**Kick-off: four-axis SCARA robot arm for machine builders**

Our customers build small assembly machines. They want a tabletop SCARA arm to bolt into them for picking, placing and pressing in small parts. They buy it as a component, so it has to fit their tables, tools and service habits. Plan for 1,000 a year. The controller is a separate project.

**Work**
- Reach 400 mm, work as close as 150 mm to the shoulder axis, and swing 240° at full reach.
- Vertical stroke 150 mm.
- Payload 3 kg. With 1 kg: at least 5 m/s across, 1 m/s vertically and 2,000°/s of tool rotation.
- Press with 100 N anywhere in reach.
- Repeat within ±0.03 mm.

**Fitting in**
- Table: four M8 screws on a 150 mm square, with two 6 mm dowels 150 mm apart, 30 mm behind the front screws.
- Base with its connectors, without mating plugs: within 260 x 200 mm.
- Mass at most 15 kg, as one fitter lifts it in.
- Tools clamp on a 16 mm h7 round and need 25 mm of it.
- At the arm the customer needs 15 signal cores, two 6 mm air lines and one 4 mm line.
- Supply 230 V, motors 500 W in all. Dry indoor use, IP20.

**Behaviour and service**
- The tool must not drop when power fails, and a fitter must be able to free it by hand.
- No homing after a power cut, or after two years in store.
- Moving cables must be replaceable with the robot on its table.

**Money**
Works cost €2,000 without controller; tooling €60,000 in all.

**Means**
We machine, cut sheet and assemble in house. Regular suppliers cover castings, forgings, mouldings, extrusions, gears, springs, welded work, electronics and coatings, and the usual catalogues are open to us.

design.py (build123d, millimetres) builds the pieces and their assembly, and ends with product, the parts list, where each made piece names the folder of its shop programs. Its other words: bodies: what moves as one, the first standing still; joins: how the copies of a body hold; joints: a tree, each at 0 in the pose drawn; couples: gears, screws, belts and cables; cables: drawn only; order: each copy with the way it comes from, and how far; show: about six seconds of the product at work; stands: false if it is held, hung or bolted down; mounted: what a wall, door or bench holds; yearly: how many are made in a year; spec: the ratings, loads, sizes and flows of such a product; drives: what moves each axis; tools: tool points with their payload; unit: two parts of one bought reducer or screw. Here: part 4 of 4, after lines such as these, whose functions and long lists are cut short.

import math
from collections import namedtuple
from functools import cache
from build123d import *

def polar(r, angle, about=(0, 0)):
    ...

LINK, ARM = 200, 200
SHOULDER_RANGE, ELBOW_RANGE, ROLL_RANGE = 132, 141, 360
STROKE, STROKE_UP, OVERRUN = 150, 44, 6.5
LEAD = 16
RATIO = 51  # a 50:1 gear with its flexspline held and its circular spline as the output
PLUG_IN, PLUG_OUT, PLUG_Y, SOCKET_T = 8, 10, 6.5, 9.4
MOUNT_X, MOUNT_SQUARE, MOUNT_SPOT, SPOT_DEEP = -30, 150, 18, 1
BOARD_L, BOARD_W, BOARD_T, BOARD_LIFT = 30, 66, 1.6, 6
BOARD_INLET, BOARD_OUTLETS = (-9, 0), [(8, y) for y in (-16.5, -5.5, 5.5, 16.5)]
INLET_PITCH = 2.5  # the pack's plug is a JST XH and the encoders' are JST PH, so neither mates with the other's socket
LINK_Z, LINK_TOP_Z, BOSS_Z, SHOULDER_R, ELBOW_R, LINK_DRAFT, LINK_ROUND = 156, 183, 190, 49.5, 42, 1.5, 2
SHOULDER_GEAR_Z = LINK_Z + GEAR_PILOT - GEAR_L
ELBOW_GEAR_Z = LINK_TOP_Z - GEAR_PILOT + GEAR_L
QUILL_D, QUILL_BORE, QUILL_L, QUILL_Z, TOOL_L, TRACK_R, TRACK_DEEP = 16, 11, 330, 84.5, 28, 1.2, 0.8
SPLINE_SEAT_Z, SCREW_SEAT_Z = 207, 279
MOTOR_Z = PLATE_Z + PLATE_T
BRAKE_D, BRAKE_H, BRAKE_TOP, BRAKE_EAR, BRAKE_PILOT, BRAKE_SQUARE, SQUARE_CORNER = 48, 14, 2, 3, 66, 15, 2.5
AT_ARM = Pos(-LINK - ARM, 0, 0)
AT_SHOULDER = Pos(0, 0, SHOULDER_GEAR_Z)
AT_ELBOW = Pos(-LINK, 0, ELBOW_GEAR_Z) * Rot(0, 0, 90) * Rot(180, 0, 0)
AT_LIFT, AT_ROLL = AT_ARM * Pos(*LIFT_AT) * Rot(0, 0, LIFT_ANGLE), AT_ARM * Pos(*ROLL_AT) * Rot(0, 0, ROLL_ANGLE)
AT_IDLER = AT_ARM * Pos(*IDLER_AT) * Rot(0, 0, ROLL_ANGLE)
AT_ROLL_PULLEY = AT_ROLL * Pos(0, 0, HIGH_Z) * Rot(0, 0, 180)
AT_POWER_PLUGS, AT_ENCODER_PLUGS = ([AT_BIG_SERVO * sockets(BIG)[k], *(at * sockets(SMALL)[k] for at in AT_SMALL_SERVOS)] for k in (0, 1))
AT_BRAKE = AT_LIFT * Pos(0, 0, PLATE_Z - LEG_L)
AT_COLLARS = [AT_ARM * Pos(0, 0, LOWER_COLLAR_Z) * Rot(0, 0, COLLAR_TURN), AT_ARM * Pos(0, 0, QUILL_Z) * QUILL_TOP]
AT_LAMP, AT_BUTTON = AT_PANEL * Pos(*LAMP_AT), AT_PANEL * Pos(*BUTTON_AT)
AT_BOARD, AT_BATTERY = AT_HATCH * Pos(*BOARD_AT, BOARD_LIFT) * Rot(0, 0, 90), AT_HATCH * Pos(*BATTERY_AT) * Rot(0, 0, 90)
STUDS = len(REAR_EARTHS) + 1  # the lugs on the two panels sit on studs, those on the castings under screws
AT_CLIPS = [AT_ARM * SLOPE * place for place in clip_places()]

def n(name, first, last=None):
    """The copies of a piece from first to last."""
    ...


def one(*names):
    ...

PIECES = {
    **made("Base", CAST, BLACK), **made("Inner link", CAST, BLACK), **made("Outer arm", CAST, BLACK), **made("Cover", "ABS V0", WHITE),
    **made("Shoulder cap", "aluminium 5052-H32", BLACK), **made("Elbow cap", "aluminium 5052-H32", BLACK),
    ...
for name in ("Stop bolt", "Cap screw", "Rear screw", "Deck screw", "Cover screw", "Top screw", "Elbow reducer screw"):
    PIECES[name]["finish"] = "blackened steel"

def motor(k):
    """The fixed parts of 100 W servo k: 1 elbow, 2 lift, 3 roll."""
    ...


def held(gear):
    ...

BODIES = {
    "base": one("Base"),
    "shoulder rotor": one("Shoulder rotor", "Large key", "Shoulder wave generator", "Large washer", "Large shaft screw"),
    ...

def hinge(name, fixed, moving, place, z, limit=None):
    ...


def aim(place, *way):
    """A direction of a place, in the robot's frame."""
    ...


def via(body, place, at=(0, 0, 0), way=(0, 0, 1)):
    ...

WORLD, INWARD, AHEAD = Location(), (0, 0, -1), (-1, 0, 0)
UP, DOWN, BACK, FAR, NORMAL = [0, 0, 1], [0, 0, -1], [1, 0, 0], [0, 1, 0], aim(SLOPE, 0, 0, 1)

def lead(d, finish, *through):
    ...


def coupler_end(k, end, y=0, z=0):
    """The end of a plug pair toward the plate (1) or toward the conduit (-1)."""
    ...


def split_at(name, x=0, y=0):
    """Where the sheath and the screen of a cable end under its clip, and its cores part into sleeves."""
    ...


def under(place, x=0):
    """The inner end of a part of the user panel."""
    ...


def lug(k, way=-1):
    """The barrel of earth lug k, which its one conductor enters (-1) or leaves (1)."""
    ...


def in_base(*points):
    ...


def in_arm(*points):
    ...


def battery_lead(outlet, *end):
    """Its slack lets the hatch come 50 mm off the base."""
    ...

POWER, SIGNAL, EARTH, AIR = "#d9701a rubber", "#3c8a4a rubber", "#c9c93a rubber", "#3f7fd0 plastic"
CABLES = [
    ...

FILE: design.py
    lead(2, EARTH, via("arm", AT_POWER_PLUGS[2], (2.5, 0, PLUG_OUT)), *in_arm(((152, 27, 305), (1, -1.8, 0)), ((173, -14, 270), (0.4, -0.9, -1))), lug(8)),
    lead(2, EARTH, via("arm", AT_POWER_PLUGS[3], (2.5, 0, PLUG_OUT)), *in_arm(((156, -17, 304), (1, -1, 0)), ((170, -32, 273), DOWN)), lug(7)),
    lead(3, EARTH, lug(5, 1), *in_arm(((87, -4, 320), (1, 0.1, 0)), ((115, -1, 320), BACK), ((171, -13, 312), (1, -0.4, -0.2)), ((193, -33, 262), (0, -0.2, -1))), lug(9)),
    lead(3, "red rubber", split_at("power"), *in_arm(((199, -19, 285), (-1, 0.5, 0)), ((170, 0, 256), (0, 0.5, -1)), ((163, 6, 237), (-1, 0, -1.9))), via("arm", AT_BRAKE, (*polar(BRAKE_D / 2, -60), -8), (-1, 0, 0))),
    lead(2, "red rubber", split_at("power", -2, 0), *in_arm(((212, -16, 291), (-1, 0.5, 0)), ((163, 4, 316), (-1, 0.3, 0.5)), ((141, 9, 328), (-1, 0, 0.7))), under(AT_BUTTON, 2)),
    lead(2, "red rubber", via("arm", AT_BUTTON, (-2, 0, -14), INWARD), *in_arm(((136, 6, 322), (1, -0.1, -2.2)), ((162, 7, 259), DOWN)), via("arm", AT_BRAKE, (*polar(BRAKE_D / 2, -60), -5), (-1, 0.1, 0))),
    lead(2.5, "white rubber", split_at("signal", -2, 0), *in_arm(((213, 18, 290), (-1, -0.4, 0)), ((136, 3, 312), (-1, 0, 0.3)), ((110, 2, 317), AHEAD)), under(AT_LAMP)),
    # From the battery
    *(lead(1.5, finish, via("base", AT_BATTERY, (14, 3 * y, 22), (1, 0, 0)), via("base", AT_BOARD, (BOARD_INLET[0], y * INLET_PITCH / 2, BOARD_T), INWARD)) for y, finish in ((-1, "red rubber"), (1, "black rubber"))),

    battery_lead(BOARD_OUTLETS[3], *in_base(((65, 5, 93), (-0.6, -1, 0)), ((53, 0, 85), (-1.3, 0.4, -1))), via("base", AT_ENCODER_PLUGS[0], (0, -3.5, PLUG_OUT), INWARD)),
    *(battery_lead(outlet, *in_base(((105 + 2 * k, 21, 93 - 2 * k), (1, -0.2, 0)), ((121 + 2 * k, 16, 70), DOWN), ((124, 14 + 2 * k, 53), DOWN)), coupler_end(1, 1, 2 * k - 2, 3.5)) for k, outlet in enumerate(BOARD_OUTLETS[:3])),
]


def put(copies, way=None, travel=60):
    return {"put": copies, **({"from": way, "travel": travel} if way else {})}


def group(name, *steps):
    return {"group": name, "steps": list(steps)}


def looped(name):  # a closed belt is laid slack round its pulley, and tightened by the slots once both pulleys are in
    return {"put": one(name), "in_place": "threaded"}


def against(direction):
    return [-v for v in direction]


def buffers(first, last, direction):
    return [put(n("Stop buffer", k) + n("Stop sleeve", k), direction) for k in range(first, last + 1)] + [put(n("Stop bolt", first, last), direction)]


def earths(first, last, direction, travel):
    """Earth screws in a casting, each with its own washer and lug."""
    return [*(put(n(name, STUDS + first, STUDS + last), direction, travel) for name in ("Serrated washer", "Earth lug")), put(n("Earth screw", first, last), direction, travel)]


def studs(first, last, outside):
    """Earth studs through a panel, each with its own washer, lug and nut behind."""
    return [put(n("Earth stud", first, last), outside), *(put(n(name, first, last), against(outside), 20) for name in ("Serrated washer", "Earth lug", "Earth nut"))]


def plugged(k, *aside):
    """The plugs of an arm servo come in from the side, under the bridge."""
    return [{"put": n(name, k), "path": [[0, 0, 22], [*aside, 0]]} for name in ("Motor plug", "Encoder plug")]


# The reducers are greased as they go in, and each face O-ring is stuck in its groove with grease. Screws of the drives, pulleys, stops and conduit bush take threadlocker;
# M3 are tightened to 2 N m, M4 to 4 (2.5 in the motor plates), the M8 stops (class 12.9) to 25, the cover's to 0.6.
# Set screws take less: M3 0.6 N m, the bush's M5 2. Keyway screw and lock screw are dogs over thin walls: they take threadlocker and are only run in until they touch
ORDER = [
    put(one("Base")), *earths(1, 1, DOWN, 110), put(one("Flange pin"), UP), put(n("Deck screw", 1, 2), UP),
    group("shoulder drive",
          put(one("Shoulder motor", "Shoulder stator", "Shoulder encoder", "Shoulder rotor") + n("Shoulder motor bearing", 1, 2)), put(one("Large key"), BACK),
          put(one("Shoulder wave generator"), UP), put(one("Large washer"), UP), put(one("Large shaft screw"), UP),
          group("shoulder flange", put(one("Shoulder flange")), put(one("Shoulder motor seal"), DOWN), put(one("Shoulder brim seal"), UP)),
          put(["@shoulder flange"], UP), put(n("Shoulder motor screw", 1, 4), DOWN, 120)),
    put(["@shoulder drive"], UP, 140),
    put(held("Shoulder") + one("Shoulder circular spline"), UP), put(n("Shoulder reducer screw", 1, 12), UP),
    group("link", put(one("Inner link")), *buffers(1, 2, DOWN), *buffers(3, 3, UP), put(one("Shoulder output seal"), DOWN), put(one("Elbow output seal"), UP)),
    put(["@link"], UP), put(one("Shoulder clamp ring"), UP), put(n("Output screw", 1, 12), UP), put(one("Shoulder cap"), UP), put(n("Cap screw", 1, 3), UP),
    group("outer arm",
          put(one("Outer arm")), put(one("Rim foam"), UP), put(one("Elbow brim seal"), DOWN),
          put(held("Elbow") + one("Elbow circular spline"), DOWN), put(n("Elbow reducer screw", 1, 12), DOWN),
          group("elbow drive",
                put(one("Elbow flange")), {"put": one("Elbow flange seal"), "in_place": "opened"}, put(one("Elbow motor seal"), UP), put(motor(1) + n("Arm rotor", 1), UP), put(n("Short screw", 1, 2), UP, 90),
                put(n("Small key", 1), aim(AT_ELBOW, 1, 0, 0)), put(one("Elbow wave generator"), DOWN), put(n("Small washer", 1), DOWN), put(n("Shaft screw", 1), DOWN)),
          put(["@elbow drive"], UP, 110), put(n("Mount screw", 5, 8), UP, 90),
          put(one("Nut ring", "Spline nut"), UP, 100), put(n("Nut screw", 1, 6), UP, 80),
          group("spline pulley", put(one("Spline pulley")), put(n("Spline flange", 1), DOWN), put(n("Spline flange", 2), UP)),
          put(["@spline pulley"], UP), looped("Second roll belt"), put(n("Pulley screw", 1, 6), UP), put(one("Bridge post"), UP),
          group("lift unit",
                put(motor(2) + n("Arm rotor", 2)), put(n("Small key", 2), aim(AT_LIFT, 1, 0, 0)), put(one("Lift plate"), DOWN), put(n("Lock washer", 1, 2), UP, 90), put(n("Mount screw", 1, 2), UP, 90),
                group("lift pulley", put(one("Lift pulley")), put(n("Lift flange", 1), DOWN), put(n("Lift flange", 2), UP), put(one("Brake hub"), DOWN)),  # then the hub's bore is reamed again
                put(["@lift pulley"], DOWN), put(n("Set screw", 1), aim(AT_LIFT, 0, -1, 0)), looped("Lift belt"),  # up between flange and leg, before the brake shuts it in
                put(one("Brake", "Brake disc"), DOWN), put(n("Brake screw", 1, 2), DOWN)),
          put(["@lift unit"], UP, 120),
          group("roll unit",
                put(one("Roll plate")), put(motor(3) + n("Arm rotor", 3), UP), put(n("Lock washer", 3, 4), UP, 90), put(n("Mount screw", 3, 4), UP, 90),
                put(one("Roll pulley"), DOWN), put(one("Keyway screw"), aim(AT_ROLL_PULLEY, -1, 0, 0), 15), put(n("Set screw", 3), aim(AT_ROLL_PULLEY, 0, -1, 0), 15),
                group("idler holder", put(one("Idler holder")), put(one("Idler inner ring", "Idler outer ring"), DOWN), put(one("Bearing spacer"), UP), put(n("Idler inner ring", 2) + n("Idler outer ring", 2), UP)),
                put(["@idler holder"], UP), put(n("Holder washer", 1, 2), UP), put(n("Holder screw", 1, 2), UP),
                group("idler shaft", put(one("Idler shaft")), put(one("Idler pinion"), DOWN), put(one("Idler pulley"), UP), put(n("Set screw", 2), aim(AT_IDLER, -1, 0, 0), 30)),
                put(["@idler shaft"], DOWN, 90), put(n("Small washer", 2), UP), put(n("Shaft screw", 2), UP), looped("First roll belt")),
          put(["@roll unit"], UP, 120), put(n("Plate washer", 5, 8), UP, 90), put(n("Plate screw", 5, 8), UP, 90),
          group("quill",  # the screw nut never leaves its shaft
                put(one("Quill", "Screw nut") + n("Nut ring", 2)), put(one("Nut support"), DOWN, 220), put(n("Nut screw", 7, 12), UP, 150), put(one("Quill bumper"), UP, 150),
                put(one("Screw pulley"), DOWN, 200), put(n("Pulley screw", 7, 12), DOWN, 200)),
          put(["@quill"], UP, 260), put(n("Nut screw", 13, 17), UP, 160),
          put(n("Plate washer", 1, 4), UP, 90), put(n("Plate screw", 1, 4), UP, 90),
          put(one("Chin cover"), DOWN, 120), put(n("Cover screw", 7, 9), DOWN),
          put(one("Lower collar"), DOWN), put(n("Collar screw", 1), aim(AT_COLLARS[0], 0, 1, 0)),
          put(one("Upper collar"), UP), put(one("Lock screw"), aim(AT_COLLARS[1], -1, 0, 0)), put(n("Collar screw", 2), aim(AT_COLLARS[1], 0, 1, 0))),
    put(["@outer arm"], UP, 120), put(one("Elbow clamp ring"), DOWN), put(n("Output screw", 13, 24), DOWN), put(one("Elbow cap"), DOWN), put(n("Cap screw", 4, 6), DOWN),
    put(one("Bridge"), UP, 160), put(n("Plate washer", 9, 11), UP, 160), put(n("Short screw", 3, 5), UP, 160),
    group("cable unit",  # its loom is threaded and its plugs are crimped on the bench
          put(one("User panel")), *studs(5, 5, NORMAL), put(n("Conduit fitting", 2) + n("Relief insert", 2), NORMAL),
          put(n("User socket", 2) + n("Air bulkhead 6", 3, 4) + n("Air bulkhead 4", 2) + one("Lamp", "Brake button"), NORMAL),
          put(one("Conduit locknut") + n("Socket nut", 2) + n("Panel nut", 4, 8), against(NORMAL)), put(one("Conduit neck"), NORMAL)),
    put(["@cable unit"], NORMAL), put(n("Top screw", 1, 3), NORMAL), *plugged(2, 0, 80), *plugged(3, 0, 80), *plugged(4, 30, -80), *earths(2, 6, UP, 60),
    put(n("Screen clip", 1, 2), aim(AT_CLIPS[0], 0, 0, 1), 30), put(n("Clip screw", 1, 2), aim(AT_CLIPS[0], 0, 0, 1), 30),
    put(one("Cover"), UP, 240),  # over the conduit, before that is joined to the base
    put(n("Cover sleeve", 1, 4), NORMAL), put(n("Top washer", 1, 4), NORMAL), put(n("Top screw", 4, 7), NORMAL),
    group("conduit foot",  # the cable unit's lower end, made up on the bench with the rest of it
          put(one("Conduit bush")), put(one("Conduit fitting"), UP), put(one("Relief insert"), DOWN), put(one("Conduit riser"), UP)),
    put(["@conduit foot"], UP),  # plugs, lug and tubes go through the deck first, one after the other; nothing is turned
    put(one("Bush screw"), BACK), put(one("Motor plug", "Encoder plug"), BACK, 120),
    put(one("Power plug pair", "Signal plug pair", "User plug pair"), BACK, 80),
    group("connector plate",  # the earth lugs go on last, with the plate held behind the base
          put(one("Connector plate")),
          put(one("Power connector", "Signal connector", "User socket", "Air bulkhead 4") + n("Air bulkhead 6", 1, 2), BACK),
          put(n("Connector nut", 1, 2) + n("Socket nut", 1) + n("Panel nut", 1, 3), against(BACK), 20), *studs(1, 4, BACK)),
    put(["@connector plate"], BACK, 40), put(n("Rear screw", 1, 4), BACK),
    group("battery hatch",
          put(one("Battery hatch")), put(n("Board standoff", 1, 4), against(FAR)), put(one("Battery board"), against(FAR)), put(one("Battery pack"), against(FAR)), put(n("Battery screw", 1, 6), against(FAR))),
    put(["@battery hatch"], FAR, 40), put(n("Cover screw", 10, 13), FAR),
    put(one("Bottom plate"), DOWN), put(n("Cover screw", 1, 6), DOWN),
]

product = {
    "name": "Four-axis SCARA robot, 400 mm",
    "yearly": 1000,
    "pieces": PIECES,
    "bodies": BODIES,
    "joins": [
        *([flange, pulley, "press"] for name, pulley in (("Spline flange", "Spline pulley-1"), ("Lift flange", "Lift pulley-1")) for flange in n(name, 1, 2)),
        ["Lift pulley-1", "Brake hub-1", "press"], ["Idler pinion-1", "Idler shaft-1", "press"], ["Flange pin-1", "Base-1", "press"],
        ["Rim foam-1", "Outer arm-1", "glue"], ["Quill bumper-1", "Screw nut-1", "glue"],
        *([plug, case, "snap"] for name in ("Motor plug", "Encoder plug") for plug, case in zip(n(name, 1, 4), one("Shoulder motor") + n("Arm motor", 1, 3))),
        ["Conduit riser-1", "Conduit fitting-1", "snap"], ["Conduit neck-1", "Conduit fitting-2", "snap"],
        ["Lower collar-1", "Quill-1", "clamp"], ["Upper collar-1", "Quill-1", "clamp"],
    ],
    "joints": [
        hinge("shoulder", "base", "link", AT_SHOULDER, LINK_Z, SHOULDER_RANGE),
        hinge("elbow", "link", "arm", AT_ELBOW, LINK_TOP_Z, ELBOW_RANGE),
        hinge("roll", "arm", "spline nut", AT_ARM, SPLINE_SEAT_Z, ROLL_RANGE),
        {"name": "lift", "type": "slide", "on": "spline nut", "moves": "quill", "at": [-LINK - ARM, 0, SPLINE_SEAT_Z], "axis": UP, "range": [STROKE_UP - STROKE, STROKE_UP]},  # each collar meets its nut one overrun further on
        hinge("shoulder rotor", "base", "shoulder rotor", AT_SHOULDER, SHOULDER_GEAR_Z),
        hinge("elbow rotor", "arm", "elbow rotor", AT_ELBOW, ELBOW_GEAR_Z),
        hinge("screw nut", "arm", "screw nut", AT_ARM, SCREW_SEAT_Z),
        hinge("lift rotor", "arm", "lift rotor", AT_LIFT, MOTOR_Z),
        hinge("idler", "arm", "idler", AT_IDLER, MOTOR_Z),
        hinge("roll rotor", "arm", "roll rotor", AT_ROLL, MOTOR_Z),
    ],
    "couples": [
        {"follows": "shoulder rotor", "drive": "shoulder", "ratio": RATIO, "between": one("Shoulder wave generator", "Shoulder circular spline"), "unit": True},
        {"follows": "elbow rotor", "drive": "elbow", "ratio": -RATIO, "between": one("Elbow wave generator", "Elbow circular spline"), "unit": True},
        {"follows": "screw nut", "drive": "lift", "ratio": -360 / LEAD, "between": one("Screw nut", "Quill"), "unit": True},  # the screw nut also turns with the roll, degree for degree
        {"follows": "lift rotor", "drive": "screw nut", "between": one("Lift pulley", "Screw pulley"), "belt": "Lift belt-1"},
        {"follows": "idler", "drive": "roll", "between": one("Idler pinion", "Spline pulley"), "belt": "Second roll belt-1"},
        {"follows": "roll rotor", "drive": "idler", "between": one("Roll pulley", "Idler pulley"), "belt": "First roll belt-1"},
    ],
    "drives": [  # shoulder and elbow are limited to their reducers' ratings, the roll's peak to its belts'; the lift motor also turns with the roll, to keep the height
        {"joint": "shoulder", "by": one("Shoulder stator", "Shoulder rotor"), "rated": 17, "peak": 39, "speed": 600, "brake": False},
        {"joint": "elbow", "by": one("Arm stator", "Arm rotor"), "rated": 11, "peak": 23, "speed": 600, "brake": False},
        {"joint": "lift", "by": n("Arm stator", 2) + n("Arm rotor", 2), "rated": 140, "peak": 400, "speed": 1100, "brake": True, "with": "roll"},
        {"joint": "roll", "by": n("Arm stator", 3) + n("Arm rotor", 3), "rated": 3.3, "peak": 5, "speed": 2600, "brake": False},
    ],
    "tools": [{"on": "Quill-1", "at": [-LINK - ARM, 0, QUILL_Z], "payload_kg": 3}],
    "cables": CABLES,
    "order": ORDER,
    "show": [
        {"move": {"shoulder": 35, "elbow": 70, "lift": 40}, "seconds": 1},
        {"move": {"lift": -70}, "seconds": 0.6},
        {"move": {"lift": 40}, "seconds": 0.6},
        {"move": {"shoulder": -45, "elbow": -75, "roll": 270}, "seconds": 1.6},
        {"move": {"lift": -70}, "seconds": 0.6},
        {"move": {"lift": 40}, "seconds": 0.6},
        {"move": {"shoulder": 0, "elbow": 0, "lift": 0, "roll": 0}, "seconds": 1},
    ],
    "stands": False,
    "mounted": one("Base"),
    "spec": {
        "grams": 13000,
        "volts": 230, "watts": 500, "ip": 20,  # the four servos together
        "mates": [["Base-1", f"holes {MOUNT_SQUARE}"]],
        "loads": [{"on": "Quill-1", "newtons": 100, "way": UP, "at": [-LINK - ARM, 0, QUILL_Z]}],
    },
}
